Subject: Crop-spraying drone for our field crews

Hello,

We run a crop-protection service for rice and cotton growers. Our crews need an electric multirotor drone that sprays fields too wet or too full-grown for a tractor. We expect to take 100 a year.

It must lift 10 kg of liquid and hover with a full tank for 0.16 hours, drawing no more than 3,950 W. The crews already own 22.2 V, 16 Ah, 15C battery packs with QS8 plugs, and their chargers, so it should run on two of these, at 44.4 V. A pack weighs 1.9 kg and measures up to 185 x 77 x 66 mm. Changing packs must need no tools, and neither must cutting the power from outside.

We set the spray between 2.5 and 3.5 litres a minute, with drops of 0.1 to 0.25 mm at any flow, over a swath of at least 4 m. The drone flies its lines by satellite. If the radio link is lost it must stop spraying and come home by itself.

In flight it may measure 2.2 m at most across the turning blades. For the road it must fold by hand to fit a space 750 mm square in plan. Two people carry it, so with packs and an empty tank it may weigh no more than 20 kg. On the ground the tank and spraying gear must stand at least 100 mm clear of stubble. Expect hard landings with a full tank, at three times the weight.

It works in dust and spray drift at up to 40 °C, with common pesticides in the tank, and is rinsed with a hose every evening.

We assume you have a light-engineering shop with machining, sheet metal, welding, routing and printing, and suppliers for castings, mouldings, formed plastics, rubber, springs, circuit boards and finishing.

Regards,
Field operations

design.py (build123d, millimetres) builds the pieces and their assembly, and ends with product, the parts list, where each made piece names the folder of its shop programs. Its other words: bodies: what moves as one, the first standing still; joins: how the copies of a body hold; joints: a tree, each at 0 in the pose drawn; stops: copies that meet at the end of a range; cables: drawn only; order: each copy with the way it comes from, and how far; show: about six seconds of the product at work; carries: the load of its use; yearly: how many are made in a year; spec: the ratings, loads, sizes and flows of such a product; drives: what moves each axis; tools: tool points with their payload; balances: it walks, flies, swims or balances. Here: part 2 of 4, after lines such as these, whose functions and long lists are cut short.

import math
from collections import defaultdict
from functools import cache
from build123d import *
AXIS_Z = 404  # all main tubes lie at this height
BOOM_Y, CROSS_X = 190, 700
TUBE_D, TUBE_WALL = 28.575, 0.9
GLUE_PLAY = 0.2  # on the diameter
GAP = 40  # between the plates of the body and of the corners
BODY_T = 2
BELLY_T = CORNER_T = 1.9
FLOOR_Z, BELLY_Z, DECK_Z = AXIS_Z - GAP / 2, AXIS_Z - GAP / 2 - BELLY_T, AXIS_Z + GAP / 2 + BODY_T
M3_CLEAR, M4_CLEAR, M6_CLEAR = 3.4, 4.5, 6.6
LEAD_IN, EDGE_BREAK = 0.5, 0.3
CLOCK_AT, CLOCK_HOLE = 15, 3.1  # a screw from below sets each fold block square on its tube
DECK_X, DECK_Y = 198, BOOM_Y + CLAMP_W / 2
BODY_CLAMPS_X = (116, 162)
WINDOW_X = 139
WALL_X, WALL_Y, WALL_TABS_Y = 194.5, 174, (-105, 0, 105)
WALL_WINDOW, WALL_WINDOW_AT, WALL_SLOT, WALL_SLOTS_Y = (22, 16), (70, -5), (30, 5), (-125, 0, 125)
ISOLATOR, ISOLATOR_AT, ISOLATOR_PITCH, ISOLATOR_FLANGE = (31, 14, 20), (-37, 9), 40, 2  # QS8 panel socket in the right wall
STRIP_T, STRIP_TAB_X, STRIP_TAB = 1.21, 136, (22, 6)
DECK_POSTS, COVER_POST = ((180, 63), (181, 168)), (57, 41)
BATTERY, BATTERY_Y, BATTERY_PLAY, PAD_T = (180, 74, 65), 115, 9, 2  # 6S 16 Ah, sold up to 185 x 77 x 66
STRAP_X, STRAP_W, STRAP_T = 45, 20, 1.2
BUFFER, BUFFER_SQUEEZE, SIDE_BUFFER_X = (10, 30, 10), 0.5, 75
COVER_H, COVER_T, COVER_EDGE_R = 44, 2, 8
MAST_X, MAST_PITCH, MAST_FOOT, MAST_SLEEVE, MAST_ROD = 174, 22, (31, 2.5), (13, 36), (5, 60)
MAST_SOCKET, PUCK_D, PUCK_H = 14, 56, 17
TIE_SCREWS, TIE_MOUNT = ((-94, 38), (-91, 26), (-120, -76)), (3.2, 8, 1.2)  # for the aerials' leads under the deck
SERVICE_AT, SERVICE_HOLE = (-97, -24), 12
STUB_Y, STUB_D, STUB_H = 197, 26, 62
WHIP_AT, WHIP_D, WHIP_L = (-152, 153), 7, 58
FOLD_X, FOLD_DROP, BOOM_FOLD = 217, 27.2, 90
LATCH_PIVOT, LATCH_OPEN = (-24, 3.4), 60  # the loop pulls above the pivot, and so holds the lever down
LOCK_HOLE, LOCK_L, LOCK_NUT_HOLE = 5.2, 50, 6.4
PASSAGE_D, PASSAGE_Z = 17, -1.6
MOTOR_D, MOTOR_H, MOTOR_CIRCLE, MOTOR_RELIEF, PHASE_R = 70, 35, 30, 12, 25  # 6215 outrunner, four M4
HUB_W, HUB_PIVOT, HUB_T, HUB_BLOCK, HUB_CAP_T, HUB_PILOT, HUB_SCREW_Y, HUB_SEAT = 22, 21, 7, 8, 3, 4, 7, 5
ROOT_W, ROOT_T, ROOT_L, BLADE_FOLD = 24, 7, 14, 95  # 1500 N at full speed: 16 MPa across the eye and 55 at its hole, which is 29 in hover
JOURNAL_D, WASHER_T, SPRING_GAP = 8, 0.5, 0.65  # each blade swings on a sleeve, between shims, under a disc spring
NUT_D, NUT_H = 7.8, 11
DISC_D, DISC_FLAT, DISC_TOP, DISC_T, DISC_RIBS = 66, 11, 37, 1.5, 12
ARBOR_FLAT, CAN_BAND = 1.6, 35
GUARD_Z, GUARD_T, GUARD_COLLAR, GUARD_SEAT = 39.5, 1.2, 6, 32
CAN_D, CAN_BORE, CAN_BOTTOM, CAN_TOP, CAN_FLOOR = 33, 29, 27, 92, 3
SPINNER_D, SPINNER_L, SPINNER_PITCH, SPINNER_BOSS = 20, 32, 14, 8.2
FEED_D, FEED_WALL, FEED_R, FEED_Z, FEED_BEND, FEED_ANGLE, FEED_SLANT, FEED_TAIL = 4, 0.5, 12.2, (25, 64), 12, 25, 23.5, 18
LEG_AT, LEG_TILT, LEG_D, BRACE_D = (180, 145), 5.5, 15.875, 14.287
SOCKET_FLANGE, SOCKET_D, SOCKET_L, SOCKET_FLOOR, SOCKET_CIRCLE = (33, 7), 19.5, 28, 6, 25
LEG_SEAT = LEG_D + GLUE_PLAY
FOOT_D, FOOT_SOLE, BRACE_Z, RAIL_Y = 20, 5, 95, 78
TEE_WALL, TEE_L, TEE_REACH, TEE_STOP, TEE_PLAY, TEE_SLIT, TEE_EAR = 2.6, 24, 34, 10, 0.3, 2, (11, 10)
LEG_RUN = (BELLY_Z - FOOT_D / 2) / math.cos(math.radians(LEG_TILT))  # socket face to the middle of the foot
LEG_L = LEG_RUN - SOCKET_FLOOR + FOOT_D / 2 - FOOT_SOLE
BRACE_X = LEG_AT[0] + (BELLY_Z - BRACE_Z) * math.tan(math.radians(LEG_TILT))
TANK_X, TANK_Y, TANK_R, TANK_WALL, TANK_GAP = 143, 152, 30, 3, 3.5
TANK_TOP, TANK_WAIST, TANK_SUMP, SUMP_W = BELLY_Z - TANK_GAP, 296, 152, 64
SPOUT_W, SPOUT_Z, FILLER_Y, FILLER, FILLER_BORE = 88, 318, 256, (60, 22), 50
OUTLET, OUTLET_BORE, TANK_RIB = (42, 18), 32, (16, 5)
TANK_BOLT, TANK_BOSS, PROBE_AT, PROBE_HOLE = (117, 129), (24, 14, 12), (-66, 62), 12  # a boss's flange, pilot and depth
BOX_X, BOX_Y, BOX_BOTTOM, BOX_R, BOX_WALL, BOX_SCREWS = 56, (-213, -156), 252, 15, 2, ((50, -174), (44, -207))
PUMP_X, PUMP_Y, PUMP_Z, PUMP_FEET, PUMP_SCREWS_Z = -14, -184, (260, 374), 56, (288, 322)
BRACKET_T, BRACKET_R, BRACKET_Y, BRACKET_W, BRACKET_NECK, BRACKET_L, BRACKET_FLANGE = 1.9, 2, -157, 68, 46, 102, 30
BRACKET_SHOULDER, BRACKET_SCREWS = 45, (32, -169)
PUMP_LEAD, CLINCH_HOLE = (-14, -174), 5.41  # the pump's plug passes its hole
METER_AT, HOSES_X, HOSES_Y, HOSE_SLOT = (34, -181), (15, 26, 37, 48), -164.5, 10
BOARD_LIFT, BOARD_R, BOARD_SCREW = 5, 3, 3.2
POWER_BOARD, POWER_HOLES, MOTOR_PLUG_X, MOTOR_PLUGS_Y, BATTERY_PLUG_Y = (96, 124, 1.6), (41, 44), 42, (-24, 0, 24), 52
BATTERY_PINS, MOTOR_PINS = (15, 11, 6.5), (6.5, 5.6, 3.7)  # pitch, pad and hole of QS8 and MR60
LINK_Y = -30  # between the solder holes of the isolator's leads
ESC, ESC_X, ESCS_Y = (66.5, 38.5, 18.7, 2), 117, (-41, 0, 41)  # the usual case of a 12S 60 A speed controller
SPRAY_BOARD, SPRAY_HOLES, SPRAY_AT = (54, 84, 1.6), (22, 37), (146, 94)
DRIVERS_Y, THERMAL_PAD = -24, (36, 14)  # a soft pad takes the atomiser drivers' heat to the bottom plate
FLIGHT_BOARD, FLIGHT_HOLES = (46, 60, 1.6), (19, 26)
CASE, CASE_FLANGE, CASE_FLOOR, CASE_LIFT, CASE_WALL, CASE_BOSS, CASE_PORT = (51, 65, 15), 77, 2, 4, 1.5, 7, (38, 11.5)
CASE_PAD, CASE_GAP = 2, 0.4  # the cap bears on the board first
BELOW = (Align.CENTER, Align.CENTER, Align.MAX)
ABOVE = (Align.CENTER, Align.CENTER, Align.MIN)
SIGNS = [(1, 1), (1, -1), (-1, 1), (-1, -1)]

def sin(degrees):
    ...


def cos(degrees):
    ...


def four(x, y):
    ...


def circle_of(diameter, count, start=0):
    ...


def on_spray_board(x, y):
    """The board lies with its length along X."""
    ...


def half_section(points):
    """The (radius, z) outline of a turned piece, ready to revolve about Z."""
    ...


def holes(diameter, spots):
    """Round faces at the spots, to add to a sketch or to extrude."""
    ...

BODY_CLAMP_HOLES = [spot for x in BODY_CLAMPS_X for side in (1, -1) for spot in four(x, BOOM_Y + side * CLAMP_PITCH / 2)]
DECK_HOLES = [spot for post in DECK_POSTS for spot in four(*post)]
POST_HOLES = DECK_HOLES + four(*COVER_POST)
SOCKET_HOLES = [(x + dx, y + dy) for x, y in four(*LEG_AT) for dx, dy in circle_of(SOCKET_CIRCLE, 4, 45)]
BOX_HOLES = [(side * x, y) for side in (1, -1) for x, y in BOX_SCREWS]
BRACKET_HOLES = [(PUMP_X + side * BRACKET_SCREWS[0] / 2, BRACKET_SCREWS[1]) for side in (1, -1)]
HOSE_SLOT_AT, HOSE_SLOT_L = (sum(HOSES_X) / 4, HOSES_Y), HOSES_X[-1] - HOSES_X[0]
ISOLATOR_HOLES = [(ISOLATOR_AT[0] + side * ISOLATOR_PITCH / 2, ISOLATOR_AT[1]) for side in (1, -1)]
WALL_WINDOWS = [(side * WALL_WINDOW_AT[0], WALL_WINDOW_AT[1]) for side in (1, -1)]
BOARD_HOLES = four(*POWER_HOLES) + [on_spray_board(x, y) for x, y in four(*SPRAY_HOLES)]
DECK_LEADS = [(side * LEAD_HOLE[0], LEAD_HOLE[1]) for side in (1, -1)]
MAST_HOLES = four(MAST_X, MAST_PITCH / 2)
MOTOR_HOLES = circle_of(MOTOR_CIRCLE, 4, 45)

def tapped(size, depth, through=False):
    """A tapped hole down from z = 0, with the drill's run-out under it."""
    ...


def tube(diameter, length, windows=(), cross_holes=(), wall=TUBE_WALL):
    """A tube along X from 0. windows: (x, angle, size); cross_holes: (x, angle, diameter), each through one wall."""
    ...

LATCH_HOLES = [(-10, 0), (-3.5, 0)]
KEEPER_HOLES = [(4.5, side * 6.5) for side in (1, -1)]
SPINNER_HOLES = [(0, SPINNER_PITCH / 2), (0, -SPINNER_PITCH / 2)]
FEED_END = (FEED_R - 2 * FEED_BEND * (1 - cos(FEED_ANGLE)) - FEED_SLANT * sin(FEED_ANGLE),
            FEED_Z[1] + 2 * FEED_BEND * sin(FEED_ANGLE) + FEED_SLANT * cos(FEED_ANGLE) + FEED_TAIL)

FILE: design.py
@cache
def make_feed_pipe():
    """Takes the liquid past the motor and into the disc."""
    with BuildPart() as part:
        with BuildLine(Plane.XZ) as path:
            rise = Line((FEED_R, FEED_Z[0]), (FEED_R, FEED_Z[1]))
            first = CenterArc((FEED_R - FEED_BEND, FEED_Z[1]), FEED_BEND, 0, FEED_ANGLE)
            slant = PolarLine(first @ 1, FEED_SLANT, 90 + FEED_ANGLE)
            TangentArc(slant @ 1, (FEED_END[0], FEED_END[1] - FEED_TAIL), tangent=slant % 1)
            Line((FEED_END[0], FEED_END[1] - FEED_TAIL), FEED_END)
        with BuildSketch(Plane.XY.offset(FEED_Z[0])), Locations((FEED_R, 0)):
            Circle(FEED_D / 2)
            Circle(FEED_D / 2 - FEED_WALL, mode=Mode.SUBTRACT)
        sweep(path=path.wire())
    return part.part


DISC_INSIDE = [(DISC_D / 2 - 1.6, DISC_TOP), (DISC_FLAT / 2 - 0.6, NUT_H + DISC_T), (2.1, NUT_H + DISC_T)]


@cache
def make_atomiser_disc():
    """A cone that flings the liquid off its rim; ribs inside spin the liquid up."""
    with BuildPart() as part:
        revolve(half_section([(2.1, NUT_H), (DISC_FLAT / 2, NUT_H), (DISC_D / 2, DISC_TOP - 0.8), (DISC_D / 2, DISC_TOP), *DISC_INSIDE]), Axis.Z)
        with Locations((ARBOR_FLAT + 0.1, 0, NUT_H)):  # keys it to the arbor's flat
            Box(1, 3, DISC_T, align=(Align.MIN, Align.CENTER, Align.MIN))
        rim, root = Vector(*DISC_INSIDE[0]), Vector(*DISC_INSIDE[1])
        low, high = root + (rim - root) * 0.25, root + (rim - root) * 0.93
        rib = half_section([(low.X, low.Y - 0.4), (high.X, high.Y - 0.4), (high.X - 1.2, high.Y), (low.X, low.Y + 1.2)])
        for k in range(DISC_RIBS):
            extrude(Rot(0, 0, 15 + 360 * k / DISC_RIBS) * rib, amount=0.5, both=True)
    return part.part


@cache
def make_disc_guard():
    """The flat lid that stands over the spinning cone; the drops leave between the two rims."""
    bore, under = (GUARD_SEAT + GLUE_PLAY) / 2, GUARD_Z - GUARD_T
    with BuildPart() as part:
        revolve(half_section([(bore, GUARD_Z), (DISC_D / 2, GUARD_Z), (DISC_D / 2, under), (bore + GUARD_T, under),
                              (bore + GUARD_T, GUARD_Z - GUARD_COLLAR), (bore, GUARD_Z - GUARD_COLLAR)]), Axis.Z)
    return part.part


NUT_PROFILE = [(1.2, 0), (2.6, 2), (NUT_D / 2, 6), (NUT_D / 2, NUT_H)]
NUT_THREAD, NUT_FLATS = 5.2, 7


@cache
def make_nose_nut():
    with BuildPart() as part:
        revolve(half_section([(0, 0), *NUT_PROFILE, (0, NUT_H)]), Axis.Z)
        Box(NUT_FLATS, NUT_D, NUT_H, align=ABOVE, mode=Mode.INTERSECT)  # spanner flats
        with Locations((0, 0, NUT_H)):
            add(tapped(4, NUT_THREAD), mode=Mode.SUBTRACT)
    return part.part


# ================================================================ Landing gear
SOCKET_PROFILE = [(SOCKET_FLANGE[0] / 2, 2), (SOCKET_FLANGE[0] / 2, -SOCKET_FLANGE[1]), (SOCKET_D / 2, -SOCKET_FLANGE[1]), (SOCKET_D / 2, -SOCKET_L)]
SOCKET_BORE_PROFILE = [(LEG_SEAT / 2 + LEAD_IN, -SOCKET_L), (LEG_SEAT / 2, LEAD_IN - SOCKET_L), (LEG_SEAT / 2, -SOCKET_FLOOR), (6, -SOCKET_FLOOR), (6, 2)]


@cache
def make_leg_socket():
    """The leg runs down Z; the face on the plate is slanted, which splays the leg toward +X."""
    face = Plane(Rot(0, LEG_TILT, 0))
    with BuildPart() as part:
        revolve(half_section(SOCKET_PROFILE + SOCKET_BORE_PROFILE), Axis.Z)
        split(bisect_by=face, keep=Keep.BOTTOM)
        with BuildSketch(face):
            add(holes(3, circle_of(SOCKET_CIRCLE, 4, 45)))
        extrude(amount=-SOCKET_FLANGE[1] - 3.5, mode=Mode.SUBTRACT)
    return part.part


@cache
def make_leg():
    return tube(LEG_D, LEG_L)


@cache
def make_brace():
    return tube(BRACE_D, 2 * (LEG_AT[1] - TEE_STOP))


@cache
def make_rail():
    return tube(BRACE_D, 2 * (BRACE_X - TEE_STOP))


def tee_screws(through):
    """The middles of a tee's two pinch screws, which run along Y."""
    return [(-through / 2 - TEE_WALL - 2.6, 0), (TEE_REACH - TEE_EAR[1] / 2, BRACE_D / 2 + TEE_WALL + 2.6)]


def tee(through):
    """A slit collar round a tube on Z, and a slit socket for a tube on +X."""
    collar, socket = tee_screws(through)
    with BuildPart() as part:
        Cylinder(through / 2 + TEE_WALL, TEE_L)
        with BuildSketch(Plane.YZ):
            Circle(BRACE_D / 2 + TEE_WALL - 0.2)
        extrude(amount=TEE_REACH)
        with BuildSketch(Plane.XZ):
            with Locations((collar[0] + 4, 0)):
                SlotCenterToCenter(8, TEE_EAR[1] + 1)
            with Locations((socket[0], socket[1] - 4)):
                SlotCenterToCenter(8, TEE_EAR[1] - 0.4, rotation=90)
        extrude(amount=TEE_EAR[0] / 2, both=True)
        Cylinder((through + TEE_PLAY) / 2, TEE_L, mode=Mode.SUBTRACT)
        with BuildSketch(Plane.YZ.offset(TEE_STOP)):
            Circle((BRACE_D + TEE_PLAY) / 2)
        extrude(amount=TEE_REACH, mode=Mode.SUBTRACT)
        with BuildSketch(Plane.XZ):
            Rectangle(TEE_REACH, 2 * TEE_L, align=(Align.MAX, Align.CENTER))
            with Locations((TEE_STOP + 6, 0)):
                Rectangle(TEE_REACH, TEE_L, align=(Align.MIN, Align.MIN))
        extrude(amount=TEE_SLIT / 2, both=True, mode=Mode.SUBTRACT)
        extrude([Plane.XZ * hole for hole in holes(M3_CLEAR, (collar, socket))], amount=TEE_L, both=True, mode=Mode.SUBTRACT)
        with BuildSketch(Plane.XZ.offset(TEE_EAR[0] / 2 - 2)), Locations(collar, socket):  # nut pockets
            RegularPolygon(2.9, 6, major_radius=False)
        extrude(amount=TEE_L, mode=Mode.SUBTRACT)
        extrude([Plane.XZ.offset(-TEE_EAR[0] / 2) * hole for hole in holes(6.2, (collar, socket))], amount=-TEE_L, mode=Mode.SUBTRACT)
    return part.part


@cache
def make_leg_tee():
    return tee(LEG_D)


@cache
def make_rail_tee():
    return tee(BRACE_D)


# ================================================================ Tank, pump bracket and nose box
@cache
def tank_form(wall=0.0):
    """The outside of the tank, or with wall its inside: a low box on a funnel, with a filler spout at the tail."""
    top, waist, sump = TANK_TOP - wall, TANK_WAIST + 0.38 * wall, TANK_SUMP + wall
    with BuildPart() as part:
        with BuildSketch(Plane.XY.offset(sump)):
            RectangleRounded(SUMP_W - wall, SUMP_W - wall, TANK_R - 2 - wall / 4)
        with BuildSketch(Plane.XY.offset(waist)):
            RectangleRounded(2 * (TANK_X - wall), 2 * (TANK_Y - wall), TANK_R - wall)
        loft(ruled=True)
        extrude(part.faces().sort_by(Axis.Z)[-1], amount=top - waist)
        fillet([e for e in part.edges() if abs(e.center().Z - waist) < 0.01], 20 - wall)
        with BuildSketch(Plane.XY.offset(SPOUT_Z + wall)), Locations((0, (FILLER_Y + 100) / 2)):
            SlotCenterToCenter(FILLER_Y - 100, SPOUT_W - 2 * wall, rotation=90)
        extrude(amount=top - SPOUT_Z - wall)
        fillet([e for e in part.edges().filter_by(Plane.XY) if abs(e.center().Z - SPOUT_Z - wall) < 0.01 and e.center().Y > TANK_Y + 1], 10 - wall)
        fillet([e for e in part.edges() if abs(e.center().Y - TANK_Y + wall) < 0.01 and abs(e.center().X) < SPOUT_W / 2 + 1 and SPOUT_Z - 1 < e.center().Z < top - 1], 8 + wall)
        fillet(part.faces().sort_by(Axis.Z)[-1].edges(), 8 - wall)
        fillet(part.faces().sort_by(Axis.Z)[0].edges(), 8 - wall)
        with Locations((0, 0, TANK_TOP + TANK_RIB[0] - TANK_RIB[1])):  # a groove stiffens the top
            Cylinder(TANK_RIB[0] + wall, 4 * TANK_X, rotation=(0, 90, 0), mode=Mode.SUBTRACT)
    return part.part


@cache
def make_tank():
    outside, inside = tank_form(), tank_form(TANK_WALL)
    with BuildPart() as part:
        add(outside)
        add(inside, mode=Mode.SUBTRACT)
        with Locations((0, 0, TANK_SUMP)):
            Cylinder(OUTLET_BORE / 2, 2 * TANK_WALL, align=ABOVE, mode=Mode.SUBTRACT)
        with BuildSketch(Plane.XY.offset(TANK_TOP)):
            add(holes(TANK_BOSS[1], four(*TANK_BOLT)) + holes(PROBE_HOLE, [PROBE_AT]) + holes(FILLER_BORE, [(0, FILLER_Y)]))
        extrude(amount=-2 * TANK_WALL, mode=Mode.SUBTRACT)
    return part.part


BRACKET_FEET = [(side * PUMP_FEET / 2, z - BELLY_Z) for side in (1, -1) for z in PUMP_SCREWS_Z]


@cache
def make_pump_bracket():
    """The flange lies under z = 0 toward -Y."""
    bend = BRACKET_R + BRACKET_T
    with BuildPart() as part:
        with BuildSketch(Plane.YZ) as side:
            Polygon((0, 0), (-BRACKET_FLANGE, 0), (-BRACKET_FLANGE, -BRACKET_T), (-BRACKET_T, -BRACKET_T), (-BRACKET_T, -BRACKET_L), (0, -BRACKET_L), align=None)
            fillet(side.vertices().sort_by_distance((0, 0))[0], bend)
            fillet(side.vertices().sort_by_distance((-BRACKET_T, -BRACKET_T))[0], BRACKET_R)
        extrude(amount=BRACKET_NECK / 2, both=True)
        with BuildSketch(Plane.XZ), Locations((0, -(BRACKET_SHOULDER + BRACKET_L) / 2)):
            Rectangle(BRACKET_W, BRACKET_L - BRACKET_SHOULDER)
        extrude(amount=BRACKET_T)
        extrude([Plane.XZ * hole for hole in holes(M4_CLEAR, BRACKET_FEET)], amount=BRACKET_T, mode=Mode.SUBTRACT)
        extrude(holes(CLINCH_HOLE, [(x - PUMP_X, y - BRACKET_Y) for x, y in BRACKET_HOLES]) + holes(PASSAGE_D + 1, [(0, PUMP_LEAD[1] - BRACKET_Y)]), amount=-BRACKET_T, mode=Mode.SUBTRACT)
    return part.part


@cache
def make_nose_box():
    """Covers the pump; open at the top and toward the tank."""
    depth, height = BOX_Y[1] - BOX_Y[0], BELLY_Z - BOX_BOTTOM
    with BuildPart() as part:
        with BuildSketch(Plane.XZ.offset(-BOX_Y[1])) as front:
            Rectangle(2 * BOX_X, height, align=(Align.CENTER, Align.MAX))
            fillet(front.vertices().group_by(Axis.Y)[0], BOX_R)
        extrude(amount=depth)
        fillet([e for e in part.faces().sort_by(Axis.Y)[0].edges() if e.center().Z < -1], 4)
        offset(amount=-BOX_WALL, openings=[part.faces().sort_by(Axis.Y)[-1], part.faces().sort_by(Axis.Z)[-1]], kind=Kind.INTERSECTION)
        with BuildSketch():  # bosses for heat-set inserts
            add(holes(9.6, BOX_HOLES))
        extrude(amount=-9)
        extrude(holes(4, BOX_HOLES), amount=-7, mode=Mode.SUBTRACT)
        with Locations((PUMP_X, BOX_Y[1], -height)):  # way for the suction hose
            Cylinder(10, 4 * BOX_WALL, mode=Mode.SUBTRACT)
    return part.part


# ================================================================ Boards and the flight controller's case
def board(size, spots, pins=()):
    with BuildPart() as part:
        with BuildSketch():
            RectangleRounded(size[0], size[1], BOARD_R)
            add(holes(BOARD_SCREW, four(*spots)) + list(pins), mode=Mode.SUBTRACT)
        extrude(amount=size[2])
    return part.part


LINK_PINS = [(0, LINK_Y + side * BATTERY_PINS[0] / 2) for side in (1, -1)]


@cache
def make_power_board():
    motor_pins = [(side * MOTOR_PLUG_X, y + k * MOTOR_PINS[0]) for side in (1, -1) for y in MOTOR_PLUGS_Y for k in (-1, 0, 1)]
    return board(POWER_BOARD, POWER_HOLES, holes(BATTERY_PINS[2], four(BATTERY_PINS[0] / 2, BATTERY_PLUG_Y)) + holes(MOTOR_PINS[2], motor_pins) + holes(BATTERY_PINS[2], LINK_PINS))


@cache
def make_spray_board():
    return board(SPRAY_BOARD, SPRAY_HOLES)


@cache
def make_flight_board():
    return board(FLIGHT_BOARD, FLIGHT_HOLES)


@cache
def make_controller_base():
    with BuildPart() as part:
        with BuildSketch():
            RectangleRounded(CASE[0], CASE_FLANGE, 4)
        extrude(amount=CASE_FLOOR)
        extrude(holes(CASE_BOSS - 0.6, four(*FLIGHT_HOLES)), amount=CASE_FLOOR + CASE_LIFT)
        extrude(holes(3, four(*FLIGHT_HOLES)), amount=CASE_FLOOR + CASE_LIFT, mode=Mode.SUBTRACT)
    return part.part


CASE_POST = CASE_LIFT + FLIGHT_BOARD[2]


@cache
def make_controller_cap():
    """Its corner posts hold the board down on the base, and the plugs pass its sides."""
    inner = (CASE[0] - 2 * CASE_WALL, CASE[1] - 2 * CASE_WALL)
    with BuildPart() as part:
        with BuildSketch(Plane.XY.offset(CASE_GAP)):
            RectangleRounded(CASE[0], CASE[1], 4)
        extrude(amount=CASE[2] - CASE_GAP)
        with BuildSketch():
            RectangleRounded(*inner, 3.4)
        extrude(amount=CASE_POST, mode=Mode.SUBTRACT)
        with BuildSketch() as room:
            Rectangle(*inner)
            with Locations(four(FLIGHT_HOLES[0] + 2, FLIGHT_HOLES[1] + 2)):
                Rectangle(CASE_BOSS + 3.4, CASE_BOSS + 3.4, mode=Mode.SUBTRACT)
            fillet(room.vertices(), 3.3)
        extrude(amount=CASE[2] - CASE_WALL, mode=Mode.SUBTRACT)
        Box(2 * CASE[0], *CASE_PORT, align=ABOVE, mode=Mode.SUBTRACT)
        extrude(holes(M3_CLEAR, four(*FLIGHT_HOLES)), amount=CASE[2], mode=Mode.SUBTRACT)
    return part.part


# ================================================================ Bought parts
@cache
def make_screw(standard, size, length):
    """ISO 7380 button head or ISO 4762 cap screw."""
    head, height = {"ISO7380": {3: (5.7, 1.65), 4: (7.6, 2.2), 6: (10.5, 3.3)}, "ISO4762": {2: (3.8, 2), 3: (5.5, 3)}}[standard][size]
    crown = [(head / 2, 0.15 * height), (0.42 * head, 0.55 * height), (0.26 * head, height)] if standard == "ISO7380" else [(head / 2, 0.9 * height), (0.46 * head, height)]
    with BuildPart() as part:
        revolve(half_section([(0, -length), (0.39 * size, -length), (size / 2, 0.12 * size - length), (size / 2, 0), (head / 2, 0), *crown, (0, height)]), Axis.Z)
        with BuildSketch(Plane.XY.offset(height)):
            RegularPolygon((0.32 if standard == "ISO7380" else 0.4) * size, 6, major_radius=False)
        extrude(amount=-0.6 * height, mode=Mode.SUBTRACT)
    return part.part


@cache
def make_nut(size, locking=True):
    flats, height, collar = {3: (5.5, 2.4, 4), 4: (7, 3.2, 5)}[size]
    with BuildPart() as part:
        with BuildSketch():
            RegularPolygon(flats / 2, 6, major_radius=False)
        extrude(amount=height)
        if locking:
            Cylinder(0.46 * flats, collar, align=ABOVE)
        Cylinder(size / 2, 4 * collar, mode=Mode.SUBTRACT)
    return part.part


@cache
def make_ring(bore, outside, height):
    with BuildPart() as part:
        revolve(half_section([(bore / 2, 0), (outside / 2, 0), (outside / 2, height), (bore / 2, height)]), Axis.Z)
    return part.part


@cache
def make_wing_screw():
    with BuildPart() as part:
        Cone(5, 4, 6.5, align=ABOVE)
        with BuildSketch(Plane.XZ):
            Polygon((3, 2.3), (9.5, 6), (12.5, 11.5), (8.5, 13), (3, 6.5), align=None)
            mirror(about=Plane.YZ)
        extrude(amount=1, both=True)
        revolve(half_section([(0, 0), (2.5, 0), (2.5, 1 - LOCK_L), (1.8, -LOCK_L), (0, -LOCK_L)]), Axis.Z)
    return part.part


THUMB_L = 10


@cache
def make_thumb_screw():
    with BuildPart() as part:
        revolve(half_section([(0, -THUMB_L), (1.5, -THUMB_L), (1.5, 0), (3, 0), (3, 3), (5, 3), (5, 6), (4.5, 6.5), (0, 6.5)]), Axis.Z)
        with Locations((0, 0, 3)), PolarLocations(5.2, 12):
            Cylinder(0.6, 4, align=ABOVE, mode=Mode.SUBTRACT)
    return part.part


KEY_NOSE = (27, 10, 12)


@cache
def make_isolator_socket():
    """Its flange lies on z = 0, and its body passes through the wall."""
    with BuildPart() as part:
        with BuildSketch():
            RectangleRounded(ISOLATOR_PITCH + 8, ISOLATOR[1] + 3, 4)
            add(holes(M3_CLEAR, [(side * ISOLATOR_PITCH / 2, 0) for side in (1, -1)]), mode=Mode.SUBTRACT)
        extrude(amount=ISOLATOR_FLANGE)
        with BuildSketch():
            RectangleRounded(*ISOLATOR[:2], 4)
        extrude(amount=-ISOLATOR[2])
        with BuildSketch(Plane.XY.offset(ISOLATOR_FLANGE)):
            RectangleRounded(KEY_NOSE[0] + 0.1, KEY_NOSE[1] + 0.1, 3)
        extrude(amount=-KEY_NOSE[2] - 1, mode=Mode.SUBTRACT)
    return part.part


@cache
def make_isolator_key():
    """A plug whose two poles are joined, with a loop to pull it by."""
    with BuildPart() as part:
        with BuildSketch(Plane.XY.offset(ISOLATOR_FLANGE)):
            RectangleRounded(*KEY_NOSE[:2], 3)
        extrude(amount=-KEY_NOSE[2])
        with BuildSketch(Plane.XY.offset(ISOLATOR_FLANGE)):
            RectangleRounded(*ISOLATOR[:2], 4)
        extrude(amount=10)
        with BuildSketch(Plane.XZ), Locations((0, ISOLATOR_FLANGE + 19)):
            Circle(14)
            Circle(9.5, mode=Mode.SUBTRACT)
        extrude(amount=3, both=True)
    return part.part


@cache
def make_clip():
    with BuildPart() as part:
        with BuildSketch():
            Circle(4.5)
            Circle(2, mode=Mode.SUBTRACT)
            Polygon((0, -1.6), (5, -2), (5, 2), (0, 1.6), align=None, mode=Mode.SUBTRACT)
        extrude(amount=0.7)
    return part.part


@cache
def make_latch_base():
    with BuildPart() as part:
        with BuildSketch():
            with Locations((-15.25, 0)):
                Rectangle(29.5, 16)
            add(holes(M3_CLEAR, LATCH_HOLES), mode=Mode.SUBTRACT)
        extrude(amount=1.5)
        with Locations([(LATCH_PIVOT[0], side * 7.25, 0) for side in (1, -1)]):
            Box(4, 1.5, LATCH_PIVOT[1], align=ABOVE)
        with BuildSketch(Plane.XZ), Locations(LATCH_PIVOT):
            Circle(1.5)
        extrude(amount=9.3, both=True)
    return part.part


@cache
def make_latch_lever():
    """The lever with its loop, which drops over the keeper's lip. The toggle link that draws it and the safety catch are within the unit"""
    with BuildPart() as part:
        with BuildSketch(Plane.XZ):
            Polygon((-27.5, 3.4), (-26, 1), (-21, 1), (-19, 2.2), (-1, 2.2), (1, 7), (-6, 10), (-20, 10), (-27.5, 7.5), align=None)
        extrude(amount=9.5, both=True)
        Box(80, 16.2, 8.8, align=ABOVE, mode=Mode.SUBTRACT)
        with BuildSketch(Plane.XY.offset(2.2)):
            with Locations((1.25, 0)):
                RectangleRounded(26.5, 24.4, 4)
            with Locations((0, 0)):
                RectangleRounded(24, 20.4, 2, mode=Mode.SUBTRACT)
            with Locations((-11, 0)):
                Rectangle(6, 24.4)
                Rectangle(8, 16.2, mode=Mode.SUBTRACT)
        extrude(amount=3)
        with BuildSketch(), Locations((-6.75, 0)):
            SlotOverall(14, 7)
        extrude(amount=12, mode=Mode.SUBTRACT)
        with BuildSketch(Plane.XZ), Locations(LATCH_PIVOT):
            Circle(1.55)
        extrude(amount=12, both=True, mode=Mode.SUBTRACT)
    return part.part


@cache
def make_latch_keeper():
    with BuildPart() as part:
        with BuildSketch():
            with Locations((6.5, 0)):
                RectangleRounded(11, 20, 1.5)
            add(holes(M3_CLEAR, KEEPER_HOLES), mode=Mode.SUBTRACT)
        extrude(amount=1.5)
        with Locations((10.5, 0, 0)):
            Box(3, 12, 5.2, align=ABOVE)
    return part.part


# The outrunner, measured up from its base
STACK_Z, BEARINGS_Z, SLOTS, POLES = (9, 24), (3, 21), 24, 28


@cache
def make_motor_base():
    with BuildPart() as part:
        revolve(half_section([(8, 0), (20, 0), (20, 6), (12.5, 6), (12.5, STACK_Z[0]), (11, STACK_Z[0]), (11, 26), (8, 26), (8, 21), (7, 21), (7, 8), (8, 8)]), Axis.Z)
        extrude(holes(4, MOTOR_HOLES), amount=6, mode=Mode.SUBTRACT)
    return part.part


@cache
def make_motor_stator():
    with BuildPart() as part:
        with BuildSketch(Plane.XY.offset(STACK_Z[0])):
            Circle(20)
            with PolarLocations(24.5, SLOTS):
                Rectangle(11, 2.4)
            with PolarLocations(30.2, SLOTS):
                Rectangle(1.4, 6)
            Circle(11, mode=Mode.SUBTRACT)
        extrude(amount=STACK_Z[1] - STACK_Z[0])
    return part.part


@cache
def make_motor_winding():
    with BuildPart() as part:
        with BuildSketch(Plane.XY.offset(STACK_Z[0] - 2.4)), PolarLocations(25, SLOTS):
            Rectangle(8, 5)
        extrude(amount=STACK_Z[1] - STACK_Z[0] + 4.8)
        with BuildSketch(Plane.XY.offset(STACK_Z[0])), PolarLocations(25, SLOTS):
            Rectangle(9, 2.4)
        extrude(amount=STACK_Z[1] - STACK_Z[0], mode=Mode.SUBTRACT)
        revolve(half_section([(20.5, 6.2), (23.5, 6.2), (23.5, 7.6), (20.5, 7.6)]), Axis.Z)
    return part.part


HUB_HOLES = [(0, HUB_SCREW_Y), (0, -HUB_SCREW_Y)]


@cache
def make_motor_bell():
    r = MOTOR_D / 2
    with BuildPart() as part:
        revolve(half_section([(r - 1.7, 5), (r, 5), (r, MOTOR_H - 1.5), (r - 1.5, MOTOR_H), (4, MOTOR_H), (4, 26), (5.3, 26), (5.3, 27.5), (12, 27.5), (14, 32), (r - 1.7, 32)]), Axis.Z)
        with BuildSketch(Plane.XY.offset(MOTOR_H)):  # cooling windows between six spokes
            Circle(r - 4)
            Circle(19, mode=Mode.SUBTRACT)
            with PolarLocations(25, 6):
                Rectangle(20, 9, mode=Mode.SUBTRACT)
        extrude(amount=-4, mode=Mode.SUBTRACT)
        with BuildSketch(Plane.XY.offset(MOTOR_H)):
            add(holes(3, HUB_HOLES))
        extrude(amount=-8, mode=Mode.SUBTRACT)
    return part.part


@cache
def make_motor_magnets():
    r = MOTOR_D / 2 - 1.7
    with BuildPart() as part:
        with BuildSketch(Plane.XY.offset(STACK_Z[0])):
            Circle(r)
            Circle(r - 1.9, mode=Mode.SUBTRACT)
            with PolarLocations(r - 1.4, POLES):
                Rectangle(2, 1.4, mode=Mode.SUBTRACT)
        extrude(amount=STACK_Z[1] - STACK_Z[0])
    return part.part


@cache
def make_motor_shaft():
    with BuildPart() as part:
        revolve(half_section([(0, 1), (5.3, 1), (5.3, 3), (4, 3), (4, MOTOR_H), (HUB_PILOT / 2 - 0.02, MOTOR_H), (HUB_PILOT / 2 - 0.02, MOTOR_H + 3.5), (1.5, MOTOR_H + 4), (0, MOTOR_H + 4)]), Axis.Z)
    return part.part

@cache
def make_spinner_motor():
    floor = CAN_BOTTOM + CAN_FLOOR
    with BuildPart() as part:
        revolve(half_section([(1.55, CAN_BOTTOM), (4.05, CAN_BOTTOM), (4.05, floor), (SPINNER_D / 2, floor), (SPINNER_D / 2, floor + SPINNER_L), (3, floor + SPINNER_L),
                              (3, floor + SPINNER_L + 2), (0, floor + SPINNER_L + 2), (0, floor + SPINNER_L - 1), (1.55, floor + SPINNER_L - 1), (1.55, floor + SPINNER_L - 4),
                              (7, floor + SPINNER_L - 4), (7, floor + 6), (1.55, floor + 6)]), Axis.Z)
        extrude(holes(2, SPINNER_HOLES), amount=floor + 4.5, mode=Mode.SUBTRACT)
    return part.part


@cache
def make_spinner_rotor():
    """Armature and shaft, with a slinger collar and an M4 end with a flat for the disc."""
    floor, seat = CAN_BOTTOM + CAN_FLOOR, NUT_H + DISC_T
    with BuildPart() as part:
        revolve(half_section([(0, NUT_H - NUT_THREAD + 0.7), (2, NUT_H - NUT_THREAD + 0.7), (2, seat), (3.9, seat), (3.9, seat + 7), (1.5, seat + 7), (1.5, floor + 6.1), (6.6, floor + 6.1),
                              (6.6, floor + SPINNER_L - 4.1), (1.5, floor + SPINNER_L - 4.1), (1.5, floor + SPINNER_L - 1.5), (0, floor + SPINNER_L - 1.5)]), Axis.Z)
        with Locations((ARBOR_FLAT, 0, seat)):
            Box(2, 4, NUT_H, align=(Align.MIN, Align.CENTER, Align.MAX), mode=Mode.SUBTRACT)
    return part.part


@cache
def make_block(length, width, height, radius):
    """A potted module, a pack, or a plug in its socket."""
    with BuildPart() as part:
        with BuildSketch():
            RectangleRounded(length, width, radius)
        extrude(amount=height)
    return part.part


@cache
def make_strap():
    low, high = -BELLY_T, PAD_T + BATTERY[2]
    with BuildPart() as part:
        with BuildSketch(Plane.YZ), Locations((0, (low + high) / 2)):
            RectangleRounded(BATTERY[1] + 2 * STRAP_T, high - low + 2 * STRAP_T, STRAP_T + 0.1)
            Rectangle(BATTERY[1], high - low, mode=Mode.SUBTRACT)
        extrude(amount=STRAP_W / 2, both=True)
    return part.part


@cache
def make_puck():
    r = PUCK_D / 2
    with BuildPart() as part:
        with BuildSketch(Plane.XZ):
            with BuildLine():
                Polyline((0, PUCK_H), (0, 0), (2.55, 0), (2.55, -10), (4.5, -10), (7, 0), (r - 8, 0))
                Spline((r - 8, 0), (r, 6), (r - 9, PUCK_H - 3.5), (0, PUCK_H), tangents=((1, 0), (-1, 0)))
            make_face()
        revolve(axis=Axis.Z)
    return part.part


@cache
def make_aerial(diameter, length):
    """A stub or whip aerial on a 1/4-36 bulkhead socket."""
    with BuildPart() as part:
        Cylinder(diameter / 2, length, align=ABOVE)
        fillet(part.edges().sort_by(Axis.Z)[-1], 1.5)
        Cylinder(max(diameter / 2, 4.5), 6, align=ABOVE)
        Cylinder(3.175, BODY_T + 3, align=BELOW)
    return part.part


@cache
def make_aerial_nut():
    with BuildPart() as part:
        with BuildSketch():
            RegularPolygon(4, 6, major_radius=False)
            Circle(3.175, mode=Mode.SUBTRACT)
        extrude(amount=2)
    return part.part


@cache
def make_insert():
    with BuildPart() as part:
        revolve(half_section([(1.5, 0), (2, 0), (2, -4), (1.5, -4)]), Axis.Z)
    return part.part


@cache
def make_grommet(hole, length, lip=0.0):
    r, tight = hole / 2, 0.015 * hole
    back = [(r + lip, -length), (r - 0.2, -length - 1.2), (r - 0.6, -length - 1.2)] if lip else [(r - 0.6, -length)]
    with BuildPart() as part:
        revolve(half_section([(r - 0.6, 1), (r + 1.2, 1), (r + 1.2, 0), (r + tight, 0), (r + tight, -length), *back]), Axis.Z)
    return part.part


@cache
def make_blind_grommet():
    r = SERVICE_HOLE / 2
    with BuildPart() as part:
        revolve(half_section([(0, 1.5), (r, 1.5), (r + 2, 0.6), (r + 2, 0), (r + 0.15, 0), (r + 0.15, -BODY_T), (r - 1.5, -BODY_T), (r - 1.5, 0.5), (0, 0.5)]), Axis.Z)
    return part.part


@cache
def make_disc_spring():
    """DIN 2093 C 16 at its free height. Fitted, it presses with about 130 N, which holds five times a blade's weight."""
    with BuildPart() as part:
        revolve(half_section([(8, 0), (8, 0.4), (4.1, 0.9), (4.1, 0.5)]), Axis.Z)
    return part.part


@cache
def make_slot_grommet():
    with BuildPart() as part:
        with BuildSketch():
            SlotCenterToCenter(HOSE_SLOT_L, HOSE_SLOT + 2)
        extrude(amount=1)
        with BuildSketch():
            SlotCenterToCenter(HOSE_SLOT_L, HOSE_SLOT + 0.2)
        extrude(amount=-BELLY_T)
        with BuildSketch():
            SlotCenterToCenter(HOSE_SLOT_L, HOSE_SLOT - 1.4)
        extrude(amount=BODY_T, both=True, mode=Mode.SUBTRACT)
    return part.part


UNION_GRIP, UNION_TOP = 12, 26


@cache
def make_hose_union():
    """Grips the feed pipe below z = 0, and the hose above. Its check valve stops the drip, and its orifice meters this head's share. Its place is"""
    with BuildPart() as part:
        revolve(half_section([(FEED_D / 2 - 0.05, -UNION_GRIP), (4.5, -UNION_GRIP), (4.5, 0), (5, 2), (5, UNION_TOP), (2, UNION_TOP), (1.5, 0), (FEED_D / 2 - 0.05, 0)]), Axis.Z)
    return part.part


@cache
def make_hex_spacer(length):
    with BuildPart() as part:
        with BuildSketch():
            RegularPolygon(2.75, 6, major_radius=False)
            Circle(1.5, mode=Mode.SUBTRACT)
        extrude(amount=length)
    return part.part


@cache
def make_clinch_nut(size, hole, outside):
    with BuildPart() as part:
        revolve(half_section([(size / 2, -0.9), (hole / 2, -0.9), (hole / 2, 0), (outside / 2, 0), (outside / 2, 2), (size / 2, 2)]), Axis.Z)
    return part.part


@cache
def make_foot():
    with BuildPart() as part:
        Sphere(FOOT_D / 2)
        Cylinder(LEG_D / 2 + 1.2, 9, align=ABOVE)
        with Locations((0, 0, FOOT_SOLE - FOOT_D / 2)):
            Cylinder(0.97 * LEG_D / 2, FOOT_D, align=ABOVE, mode=Mode.SUBTRACT)  # stretched over the leg
    return part.part


@cache
def make_tank_boss():
    """A blind stainless M6 insert in a polyethylene body; its flange is spin-welded to the roof, so that the tank stays shut."""
    flange, pilot, depth = TANK_BOSS[0] / 2, TANK_BOSS[1] / 2 - 0.1, TANK_BOSS[2]
    with BuildPart() as part:
        revolve(half_section([(3, TANK_GAP), (flange, TANK_GAP), (flange, 0), (pilot, 0), (pilot, -depth), (0, -depth), (0, 3 - depth), (3, 3 - depth)]), Axis.Z)
    return part.part


@cache
def make_level_probe():
    with BuildPart() as part:
        revolve(half_section([(0, -140), (4, -140), (4, -6), (PROBE_HOLE / 2 + 0.25, -5), (PROBE_HOLE / 2 + 0.25, 0), (9, 0), (9, TANK_GAP), (5, TANK_GAP), (5, TANK_GAP + 8), (0, TANK_GAP + 8)]), Axis.Z)
    return part.part


@cache
def make_tank_neck(thread_d, length, hole):
    """A threaded neck; its pilot stands in the tank's hole, and its flange is spin-welded to the wall."""
    bore, pilot, flange = hole / 2 - 2.5, hole / 2 - 0.1, thread_d / 2 + 4
    with BuildPart() as part:
        revolve(half_section([(bore, -TANK_WALL), (pilot, -TANK_WALL), (pilot, 0), (flange, 0), (flange, 3), (thread_d / 2, 3), (thread_d / 2, length),
                              (thread_d / 2 - 4, length), (thread_d / 2 - 4, 5), (bore, 3)]), Axis.Z)
    return part.part


@cache
def make_filler_cap():
    r = FILLER[0] / 2
    with BuildPart() as part:
        revolve(half_section([(1, 0), (r, 0), (r, -16), (r + 4, -16), (r + 4, 2), (r + 2, 4), (8, 4), (7, 8), (1, 8)]), Axis.Z)
        with PolarLocations(r + 4.6, 16), Locations((0, 0, -7)):
            Cylinder(1.6, 22, mode=Mode.SUBTRACT)
    return part.part


@cache
def make_outlet_cap():
    """Screws on the sump, with a strainer inside and a 12 mm push-in elbow toward the nose."""
    r = OUTLET[0] / 2
    with BuildPart() as part:
        revolve(half_section([(0, -20), (9, -20), (9, -4), (r + 3, -4), (r + 3, 13), (r, 13), (r, 0), (10, 0), (10, 22), (0, 22)]), Axis.Z)
        with BuildSketch(Plane.XZ), Locations((0, -12)):
            Circle(7.5)
        extrude(amount=26)
        with BuildSketch(Plane.XZ), Locations((0, -12)):
            Circle(4)
        extrude(amount=26, mode=Mode.SUBTRACT)
        with Locations((0, 0, -16)):
            Cylinder(6, 36, align=ABOVE, mode=Mode.SUBTRACT)
        with Locations((0, 0, 11)):
            Box(30, 5, 14, mode=Mode.SUBTRACT)
    return part.part


PUMP_BACK = BRACKET_Y - BRACKET_T - PUMP_Y
PUMP_INLET = ((PUMP_X, -151, 256), (0, 0.64, -0.77))
METER_Z, STEM_D = (290, 335), 8


@cache
def make_pump():
    """Diaphragm head below, brushless motor above, on Z; feet toward +Y."""
    low, high = PUMP_Z
    with BuildPart() as part:
        with BuildSketch(Plane.XY.offset(low)):
            RectangleRounded(50, 48, 8)
        extrude(amount=44)
        with Locations((0, 0, low)):
            Cylinder(23, high - low, align=ABOVE)
        with Locations((0, PUMP_BACK, sum(PUMP_SCREWS_Z) / 2)):
            Box(BRACKET_W - 2, 7, PUMP_SCREWS_Z[1] - PUMP_SCREWS_Z[0] + 10, align=(Align.CENTER, Align.MAX, Align.CENTER))
        with BuildSketch(Plane(Vector(PUMP_INLET[0]) - Vector(PUMP_X, PUMP_Y, 0), z_dir=PUMP_INLET[1])):
            Circle(7.5)
        extrude(amount=-24)
        with Locations((METER_AT[0] - PUMP_X, METER_AT[1] - PUMP_Y, low + 6)):  # outlet elbow
            Box(30, 14, 14, align=(Align.MAX, Align.CENTER, Align.MIN))
            Cylinder(7.5, METER_Z[0] - low - 6, align=ABOVE)
        with Locations((METER_AT[0] - PUMP_X, METER_AT[1] - PUMP_Y, METER_Z[0])):
            Cylinder(STEM_D / 2, 10, align=BELOW, mode=Mode.SUBTRACT)
        revolve(half_section([(0, low + 20), (11, low + 20), (11, low + 36), (3.05, low + 36), (3.05, low + 50), (14, low + 50), (14, high - 14), (3.05, high - 14), (3.05, high), (0, high)]), Axis.Z, mode=Mode.SUBTRACT)
        extrude([Plane.XZ.offset(-PUMP_BACK) * hole for hole in holes(4, [(x, z + BELLY_Z) for x, z in BRACKET_FEET])], amount=7, mode=Mode.SUBTRACT)
    return part.part


@cache
def make_pump_rotor():
    """Magnet rotor and shaft, with the eccentric that works the diaphragms."""
    low, high = PUMP_Z
    with BuildPart() as part:
        revolve(half_section([(0, low + 23), (3, low + 23), (3, low + 50.1), (13.5, low + 50.1), (13.5, high - 14.1), (3, high - 14.1), (3, high - 1), (0, high - 1)]), Axis.Z)
        with Locations((1.5, 0, low + 28)):
            Cylinder(8, 8)
    return part.part


@cache
def make_flow_meter():
    with BuildPart() as part:
        Cylinder(6.5, METER_Z[1] - METER_Z[0], align=ABOVE)
        with Locations((0, 0, (METER_Z[1] - METER_Z[0]) / 2)):
            Cylinder(12, 18, rotation=(90, 0, 0))
        with Locations((0, 0, -10)):
            Cylinder(STEM_D / 2, METER_Z[1] - METER_Z[0] + 15, align=ABOVE)
            Cylinder(3, METER_Z[1] - METER_Z[0] + 15, align=ABOVE, mode=Mode.SUBTRACT)
    return part.part


MANIFOLD_H = 24


@cache
def make_manifold():
    """One inlet from the flow meter, and four 6 mm push-in outlets in a row."""
    spots = [(x - METER_AT[0], HOSES_Y - METER_AT[1]) for x in HOSES_X]
    row = (HOSE_SLOT_AT[0] - METER_AT[0], spots[0][1])
    with BuildPart() as part:
        with BuildSketch():
            with Locations(row):
                SlotCenterToCenter(HOSE_SLOT_L, 11)
            with Locations((0, row[1] / 2 - 1.5)):
                SlotCenterToCenter(row[1] - 3, 13, rotation=90)
        extrude(amount=13)
        extrude(holes(10.4, spots), amount=MANIFOLD_H)
        with BuildSketch(Plane.XY.offset(6)):
            with Locations(row):
                SlotCenterToCenter(HOSE_SLOT_L, 7)
            with Locations((0, row[1] / 2)):
                SlotCenterToCenter(row[1], 6, rotation=90)
        extrude(amount=5, mode=Mode.SUBTRACT)
        Cylinder(STEM_D / 2, 7, align=ABOVE, mode=Mode.SUBTRACT)
        extrude([Pos(0, 0, 7) * hole for hole in holes(4, spots)], amount=MANIFOLD_H, mode=Mode.SUBTRACT)
    return part.part


# ================================================================ Where each copy stands, and the order in which it goes in
places, bodies = defaultdict(list), defaultdict(list)
joins, joints, stops, drives, cables, order = [], [], [], [], [], []
# Every screw that has no nylon-insert nut is set with thread locker, save those that are turned by hand.
UP, DOWN, FLIP = (0, 0, 1), (0, 0, -1), Rot(180, 0, 0)


def put(piece, at, body="frame"):
    places[piece].append(at)
    bodies[body].append(f"{piece}-{len(places[piece])}")
    return bodies[body][-1]


def on(origin, z, x=None):
    """A place by its origin and the directions of its Z and X."""
    return Plane(origin=origin, x_dir=x, z_dir=z).location


def point(at, spot=(0, 0, 0)):
    return [round(v, 3) for v in (at * Pos(*spot)).position]


def way(at, direction):
    return [round(v, 5) for v in (at * Pos(*direction)).position - at.position]


def step(steps, copies, direction, travel):
    steps.append({"put": [copies] if isinstance(copies, str) else copies, "from": list(direction), "travel": travel})


def group(steps, name, built, direction, travel):
    steps.append({"group": name, "steps": built})
    step(steps, "@" + name, direction, travel)


def fasten(steps, piece, ats, body="frame", travel=25):
    """Screws or nuts, each coming from its own +Z."""
    names = [put(piece, at, body) for at in ats]
    step(steps, names, way(ats[0], UP), travel)
    return names


def clamp(steps, held, spot, axis, slit, travel, body="frame"):
    """A clamp, slid along its tube against axis, with its slit toward slit."""
    collar = put("Tube clamp", on((*spot, AXIS_Z), axis, slit), body)
    step(steps, collar, axis, travel)
    joins.append([collar, held, "clamp"])
    return collar


def line_holes(steps, wall, ats, body="frame", piece="Grommet", travel=15):
    joins.extend([name, wall, "snap" if piece == "Grommet" else "press"] for name in fasten(steps, piece, ats, body, travel))


def line_window(steps, walls, middle, along, out, body="frame", piece="Window bush"):
    bush = put(piece, on(middle, out, along), body)
    step(steps, bush, out, 12)
    joins.extend([bush, wall, "glue"] for wall in walls)


def clock(steps, x, y, body="frame"):
    """The screw through a tube into its fold block, set while the glue is wet."""
    fasten(steps, "Screw M3x4", [Pos(x, y, AXIS_Z - TUBE_D / 2) * FLIP], body)


def hinge(name, parent, at, axis, **more):
    joints.append({"name": name, "type": "hinge", "on": parent, "moves": name, "at": list(at), "axis": list(axis), **more})


def drive(name, by, rated, peak, rpm):
    drives.append({"joint": name, "by": by, "rated": rated, "peak": peak, "speed": 6 * rpm, "brake": False})


# ---- Bottom plate, posts, boards and modules
bottom = put("Bottom plate", Pos(0, 0, BELLY_Z))
order.append({"put": [bottom]})
line_holes(order, bottom, [Pos(*PUMP_LEAD, FLOOR_Z)], piece="Hose bush")
line_holes(order, bottom, [Pos(*HOSE_SLOT_AT, FLOOR_Z)], piece="Slot grommet")
step(order, [put("Spacer post" if (x, y) in DECK_HOLES else "Cover post", Pos(x, y, FLOOR_Z)) for x, y in POST_HOLES], UP, 20)
fasten(order, "Screw M3x8", [Pos(x, y, BELLY_Z) * FLIP for x, y in POST_HOLES])
BOARD_Z = FLOOR_Z + BOARD_LIFT
BOARD_TOP = BOARD_Z + POWER_BOARD[2]
step(order, [put("Board spacer", Pos(x, y, FLOOR_Z)) for x, y in BOARD_HOLES], UP, 20)
fasten(order, "Screw M3x14", [Pos(x, y, BELLY_Z) * FLIP for x, y in BOARD_HOLES])  # tight in the spacers, as studs
MOTOR_PLUG, BATTERY_PLUG, LEAD_PLUG = (30, 21, 8, 2), (31, 14, 44, 4), (10.5, 5.5, 20, 2)
thermal_pad, = fasten(order, "Thermal pad", [Pos(*on_spray_board(0, DRIVERS_Y), FLOOR_Z) * Rot(0, 0, 90)])
joins.append([thermal_pad, bottom, "glue"])
power = put("Power board", Pos(0, 0, BOARD_Z))
step(order, [power, put("Spray board", Pos(*SPRAY_AT, BOARD_Z) * Rot(0, 0, 90))], UP, 50)
fasten(order, "Lock nut M3", [Pos(x, y, BOARD_TOP) for x, y in BOARD_HOLES], travel=50)
MOTOR_PLUG_AT = MOTOR_PLUG_X + MOTOR_PLUG[0] / 2 - 5
plugs = [put("Motor plug", Pos(side * MOTOR_PLUG_AT, y, BOARD_TOP)) for side in (1, -1) for y in MOTOR_PLUGS_Y]
plugs += [put("Battery plug", Pos(0, side * BATTERY_PLUG_Y, BOARD_TOP)) for side in (1, -1)]
step(order, plugs, UP, 50)
joins += [[plug, power, "solder"] for plug in plugs]  # only the socket is soldered, and its plug pulls out
SENSOR_RING = (12, 20, 6)
joins += [[name, power, "glue"] for name in fasten(order, "Current sensor", [Pos(*LINK_PINS[0], BOARD_TOP)])]
MODULES = {"Power module": ((-136, 88), (64, 42, 18, 3)), "Radio receiver": ((-146, 128), (44, 28, 11, 2)), "Position receiver": ((-150, -82), (40, 36, 14, 3)),
           "Flight supply": ((-114, -80), (22, 34, 10, 2)), "Battery monitor": ((125, -78), (40, 24, 10, 2))}
modules = [put(name, Pos(*at, FLOOR_Z)) for name, (at, size) in MODULES.items()]
modules += [put("Speed controller", Pos(side * ESC_X, y, FLOOR_Z)) for side in (1, -1) for y in ESCS_Y]  # the bottom plate is their heat sink
pads = [put("Battery pad", Pos(0, side * BATTERY_Y, FLOOR_Z)) for side in (1, -1)]
pads += [put("Battery buffer", Pos(x, y, FLOOR_Z)) for x, y in four((BATTERY[0] + BUFFER[0]) / 2 - BUFFER_SQUEEZE, BATTERY_Y)]
pads += [put("Battery buffer", Pos(x, y + side * ((BATTERY[1] + BUFFER[0]) / 2 - BUFFER_SQUEEZE), FLOOR_Z) * Rot(0, 0, 90)) for x, y in four(SIDE_BUFFER_X, BATTERY_Y) for side in (1, -1)]
step(order, modules + pads, UP, 30)
joins += [[name, bottom, "glue"] for name in modules + pads]  # double-sided tape, of the heat-conducting kind under the speed controllers
whip = put("Whip aerial", Pos(*WHIP_AT, BELLY_Z) * FLIP)
step(order, whip, DOWN, 20)
fasten(order, "Aerial nut", [Pos(*WHIP_AT, FLOOR_Z)])

# ---- Tank
tank = put("Tank", Location())
built = [{"put": [tank]}]
joins += [[name, tank, "weld"] for name in fasten(built, "Tank boss", [Pos(x, y, TANK_TOP) for x, y in four(*TANK_BOLT)])]
joins += [[name, tank, "press"] for name in fasten(built, "Level probe", [Pos(*PROBE_AT, TANK_TOP)], travel=150)]
joins += [[name, tank, "weld"] for piece, at in (("Filler neck", Pos(0, FILLER_Y, TANK_TOP)), ("Outlet neck", Pos(0, 0, TANK_SUMP) * FLIP)) for name in fasten(built, piece, [at])]
fasten(built, "Filler cap", [Pos(0, FILLER_Y, TANK_TOP + FILLER[1])])
OUTLET_Z = TANK_SUMP - OUTLET[1]
step(built, put("Outlet cap", Pos(0, 0, OUTLET_Z)), DOWN, 30)
group(order, "tank", built, DOWN, 160)
fasten(order, "Screw M6x12", [Pos(x, y, FLOOR_Z) for x, y in four(*TANK_BOLT)], travel=30)

# ---- Pump and nose box
bracket = put("Pump bracket", Pos(PUMP_X, BRACKET_Y, BELLY_Z))
built = [{"put": [bracket]}]
joins += [[name, bracket, "press"] for name in fasten(built, "Clinch nut M4", [Pos(x, y, BELLY_Z - BRACKET_T) * FLIP for x, y in BRACKET_HOLES], travel=110)]
pump = [put("Pump", Pos(PUMP_X, PUMP_Y)), put("Pump rotor", Pos(PUMP_X, PUMP_Y), "pump")]
step(built, pump, (0, -1, 0), 30)
fasten(built, "Screw M4x8", [on((PUMP_X + x, BRACKET_Y, BELLY_Z + z), (0, 1, 0)) for x, z in BRACKET_FEET])
meter, manifold = put("Flow meter", Pos(*METER_AT, METER_Z[0])), put("Manifold", Pos(*METER_AT, METER_Z[1]))
step(built, meter, UP, 100)
step(built, manifold, UP, 60)
joins += [[meter, pump[0], "press"], [manifold, meter, "press"]]  # push-in fittings, with a collet and an O-ring
group(order, "pump", built, DOWN, 40)
fasten(order, "Screw M4x8", [Pos(x, y, FLOOR_Z) for x, y in BRACKET_HOLES])
hinge("pump", "frame", (PUMP_X, PUMP_Y, PUMP_Z[0]), UP)
drive("pump", pump, 0.15, 0.3, 3000)
box = put("Nose box", Pos(0, 0, BELLY_Z))
built = [{"put": [box]}]
joins += [[name, box, "press"] for name in fasten(built, "Insert M3", [Pos(x, y, BELLY_Z) for x, y in BOX_HOLES])]  # knurled and melted in
group(order, "nose box", built, (0, -1, 0), 70)
fasten(order, "Screw M3x6", [Pos(x, y, FLOOR_Z) for x, y in BOX_HOLES])


# ---- Landing gear
def pinch_tee(steps, at, through):
    spots = tee_screws(through)
    fasten(steps, "Lock nut M3", [at * on((x, 2 - TEE_EAR[0] / 2, z), (0, -1, 0), (1, 0, 0)) for x, z in spots], travel=10)
    fasten(steps, "Cap screw M3x14", [at * on((x, TEE_EAR[0] / 2, z), (0, 1, 0)) for x, z in spots])


gear = []
rails = {sy: put("Rail", Pos(TEE_STOP - BRACE_X, sy * RAIL_Y, BRACE_Z)) for sy in (1, -1)}
for sx in (-1, 1):
    brace = put("Brace", on((sx * BRACE_X, TEE_STOP - LEG_AT[1], BRACE_Z), UP, (0, 1, 0)))
    built = [{"put": [brace]}]
    for sy in (1, -1):
        at = on((sx * BRACE_X, sy * RAIL_Y, BRACE_Z), (0, sy, 0), (-sx, 0, 0))
        rail_tee = put("Rail tee", at)
        step(built, rail_tee, (0, sy, 0), 90)
        pinch_tee(built, at, BRACE_D)
        top, along = Vector(sx * LEG_AT[0], sy * LEG_AT[1], BELLY_Z), Vector(-sx * sin(LEG_TILT), 0, cos(LEG_TILT))
        at = on((sx * BRACE_X, sy * LEG_AT[1], BRACE_Z), along, (0, -sy, 0))
        leg_tee = put("Leg tee", at)
        step(built, leg_tee, (0, sy, 0), 40)
        leg = put("Leg", on(top - along * SOCKET_FLOOR, (0, 1, 0), -along))
        step(built, leg, tuple(along), 130)
        pinch_tee(built, at, LEG_D)
        socket = put("Leg socket", Pos(top) * Rot(0, 0, 90 - 90 * sx) * Rot(0, -LEG_TILT, 0))
        step(built, socket, tuple(along), 40)
        foot = put("Foot", on(top - along * LEG_RUN, along))
        step(built, foot, tuple(-along), 30)
        joins += [[rail_tee, brace, "clamp"], [rail_tee, rails[sy], "clamp"], [leg_tee, brace, "clamp"], [leg_tee, leg, "clamp"], [socket, leg, "glue"], [foot, leg, "press"]]
    if sx < 0:
        gear += built
        step(gear, list(rails.values()), (1, 0, 0), 40)
    else:
        group(gear, "right legs", built, (1, 0, 0), 40)
group(order, "landing gear", gear, DOWN, 280)
fasten(order, "Screw M3x8", [Pos(x, y, FLOOR_Z) for x, y in SOCKET_HOLES])

# ---- Body tubes in their clamps, walls and deck
body_tubes, body_clamps, fold_blocks = {}, {}, {}
for sy in (1, -1):
    body_tubes[sy] = put("Body tube", on((sy * DECK_X, sy * BOOM_Y, AXIS_Z), UP, (-sy, 0, 0)))
    built = [{"put": [body_tubes[sy]]}]
    for sx in (1, -1):
        body_clamps[sx, sy] = [clamp(built, body_tubes[sy], (sx * x, sy * BOOM_Y), (sx, 0, 0), (0, -sy, 0), DECK_X + 10 - x) for x in BODY_CLAMPS_X]
        block = fold_blocks[sx, sy] = put("Inner fold block", on((sx * FOLD_X, sy * BOOM_Y, AXIS_Z), UP, (sx, 0, 0)))
        step(built, block, (sx, 0, 0), 40)
        joins.append([block, body_tubes[sy], "glue"])
        clock(built, sx * (DECK_X - CLOCK_AT), sy * BOOM_Y)
        line_window(built, [body_tubes[sy]], (sx * WINDOW_X, sy * BOOM_Y, AXIS_Z), (1, 0, 0), (0, -sy, 0), piece="Body window bush")
    group(order, f"body tube {len(body_tubes)}", built, UP, 60)
fasten(order, "Cap screw M3x45", [Pos(x, y, FLOOR_Z + GAP) for x, y in BODY_CLAMP_HOLES], travel=60)
fasten(order, "Nut M3", [Pos(x, y, BELLY_Z) * FLIP for x, y in BODY_CLAMP_HOLES], travel=10)
GAUZE_T, GAUZE_LAP = 0.3, 3
for side, piece in ((-1, "End wall"), (1, "Isolator wall")):
    at = on((side * WALL_X, 0, AXIS_Z), (1, 0, 0), (0, 1, 0))
    wall = put(piece, at)
    built = [{"put": [wall]}]
    inside = at * Pos(0, 0, -side * BODY_T / 2)
    for gauze, spots in (("Window gauze", WALL_WINDOWS), ("Slot gauze", [(y, 0) for y in WALL_SLOTS_Y])):  # keeps spray out
        joins += [[name, wall, "glue"] for name in fasten(built, gauze, [inside * Pos(*spot) * Rot(90 + 90 * side, 0, 0) for spot in spots], travel=10)]
    if side > 0:
        seat = at * Pos(*ISOLATOR_AT, BODY_T / 2)
        isolator = [put("Isolator socket", seat), put("Isolator key", seat, "isolator")]
        step(built, isolator, (1, 0, 0), 30)
        fasten(built, "Screw M3x10", [at * Pos(*spot, BODY_T / 2 + ISOLATOR_FLANGE) for spot in ISOLATOR_HOLES])
        fasten(built, "Lock nut M3", [inside * Pos(*spot) * FLIP for spot in ISOLATOR_HOLES])
        joints.append({"name": "isolator", "type": "slide", "on": "frame", "moves": "isolator", "at": point(seat), "axis": [1, 0, 0], "range": [0, 15], "comes_out": True, "holds_by": isolator})
    group(order, piece.lower(), built, UP, 50)
splash = put("Splash wall", on((0, DECK_Y, AXIS_Z), (0, -1, 0), (1, 0, 0)))
step(order, splash, UP, 50)

deck = put("Deck", Pos(0, 0, DECK_Z - BODY_T))
built = [{"put": [deck]}]
line_holes(built, deck, [Pos(x, y, DECK_Z) for x, y in DECK_LEADS])
line_holes(built, deck, [Pos(*SERVICE_AT, DECK_Z)], piece="Blind grommet")
fasten(built, "Bright screw M3x8", [Pos(x, y, DECK_Z) for x, y in TIE_SCREWS[:2]])
fasten(built, "Screw M3x8", [Pos(*TIE_SCREWS[2], DECK_Z)])
fasten(built, "Cable tie", [Pos(x, y, DECK_Z - BODY_T) * FLIP for x, y in TIE_SCREWS])
fasten(built, "Nut M3", [Pos(x, y, DECK_Z - BODY_T - TIE_MOUNT[2]) * FLIP for x, y in TIE_SCREWS])
for side in (1, -1):
    base = put("Mast base", Pos(side * MAST_X, 0, DECK_Z))
    rod = put("Mast rod", Pos(side * MAST_X, 0, DECK_Z + MAST_SLEEVE[1] - MAST_SOCKET))
    PUCK_Z = DECK_Z + MAST_SLEEVE[1] - MAST_SOCKET + MAST_ROD[1]
    step(built, base, UP, 20)
    fasten(built, "Screw M3x10", [Pos(x, y, DECK_Z + MAST_FOOT[1]) for x, y in MAST_HOLES if x * side > 0])
    fasten(built, "Lock nut M3", [Pos(x, y, DECK_Z - BODY_T) * FLIP for x, y in MAST_HOLES if x * side > 0])
    step(built, rod, UP, 20)
    puck, = fasten(built, "Satellite antenna", [Pos(side * MAST_X, 0, PUCK_Z)])
    joins += [[rod, base, "glue"], [puck, rod, "glue"]]
fasten(built, "Stub aerial", [Pos(0, STUB_Y, DECK_Z)])
fasten(built, "Aerial nut", [Pos(0, STUB_Y, DECK_Z - BODY_T) * FLIP])
group(order, "deck", built, UP, 30)
fasten(order, "Screw M3x8", [Pos(x, y, DECK_Z) for x, y in DECK_HOLES])
for sx, sy in SIGNS:
    strip = put("Nose strip" if sy < 0 else "Tail strip", on((0, sy * (DECK_Y + STRIP_T / 2), AXIS_Z), (0, -sx, 0), (sx, 0, 0)))
    step(order, strip, (0, sy, 0), 10)
    joins += [[strip, held, "glue"] for held in body_clamps[sx, sy] + [splash] * (sy > 0)]

# ---- Flight controller, batteries and cover
CASE_Z = DECK_Z + CASE_PAD + CASE_FLOOR
damper, = fasten(order, "Controller pad", [Pos(0, 0, DECK_Z)])
case = put("Controller base", Pos(0, 0, DECK_Z + CASE_PAD))
built = [{"put": [case]}]
step(built, put("Flight board", Pos(0, 0, CASE_Z + CASE_LIFT)), UP, 20)
step(built, put("Controller cap", Pos(0, 0, CASE_Z)), UP, 20)
fasten(built, "Screw M3x16", [Pos(x, y, CASE_Z + CASE[2]) for x, y in four(*FLIGHT_HOLES)])
group(order, "flight controller", built, UP, 30)
joins += [[damper, deck, "glue"], [case, damper, "glue"]]
packs = [put("Battery", Pos(0, side * BATTERY_Y, FLOOR_Z + PAD_T)) for side in (1, -1)]
step(order, packs, UP, 60)
straps = [put("Battery strap", Pos(x, y, FLOOR_Z)) for x, y in four(STRAP_X, BATTERY_Y)]
order.append({"put": straps, "in_place": "threaded"})  # they lie open through their slots from before the tank is hung, and are shut here
joins += [[strap, packs[sy < 0], "tie"] for strap, (sx, sy) in zip(straps, SIGNS)]  # drawn tight and shut by hook and loop
step(order, put("Cover", Pos(0, 0, DECK_Z)), UP, 50)
fasten(order, "Thumb screw", [Pos(x, y, DECK_Z + COVER_T) for x, y in four(*COVER_POST)], travel=60)  # the packs are changed without tools

ROTORS = {"right rotor": (-91, 1, 0), "left rotor": (92, -1, 0), "right tail rotor": (162, -1, 0), "right nose rotor": (43, -1, 0),
          "left tail rotor": (-92, 1, -27), "left nose rotor": (7, 1, 0)}
ROOT_Z = MOTOR_H + HUB_T + WASHER_T + ROOT_T / 2
motors, atomisers = {}, {}
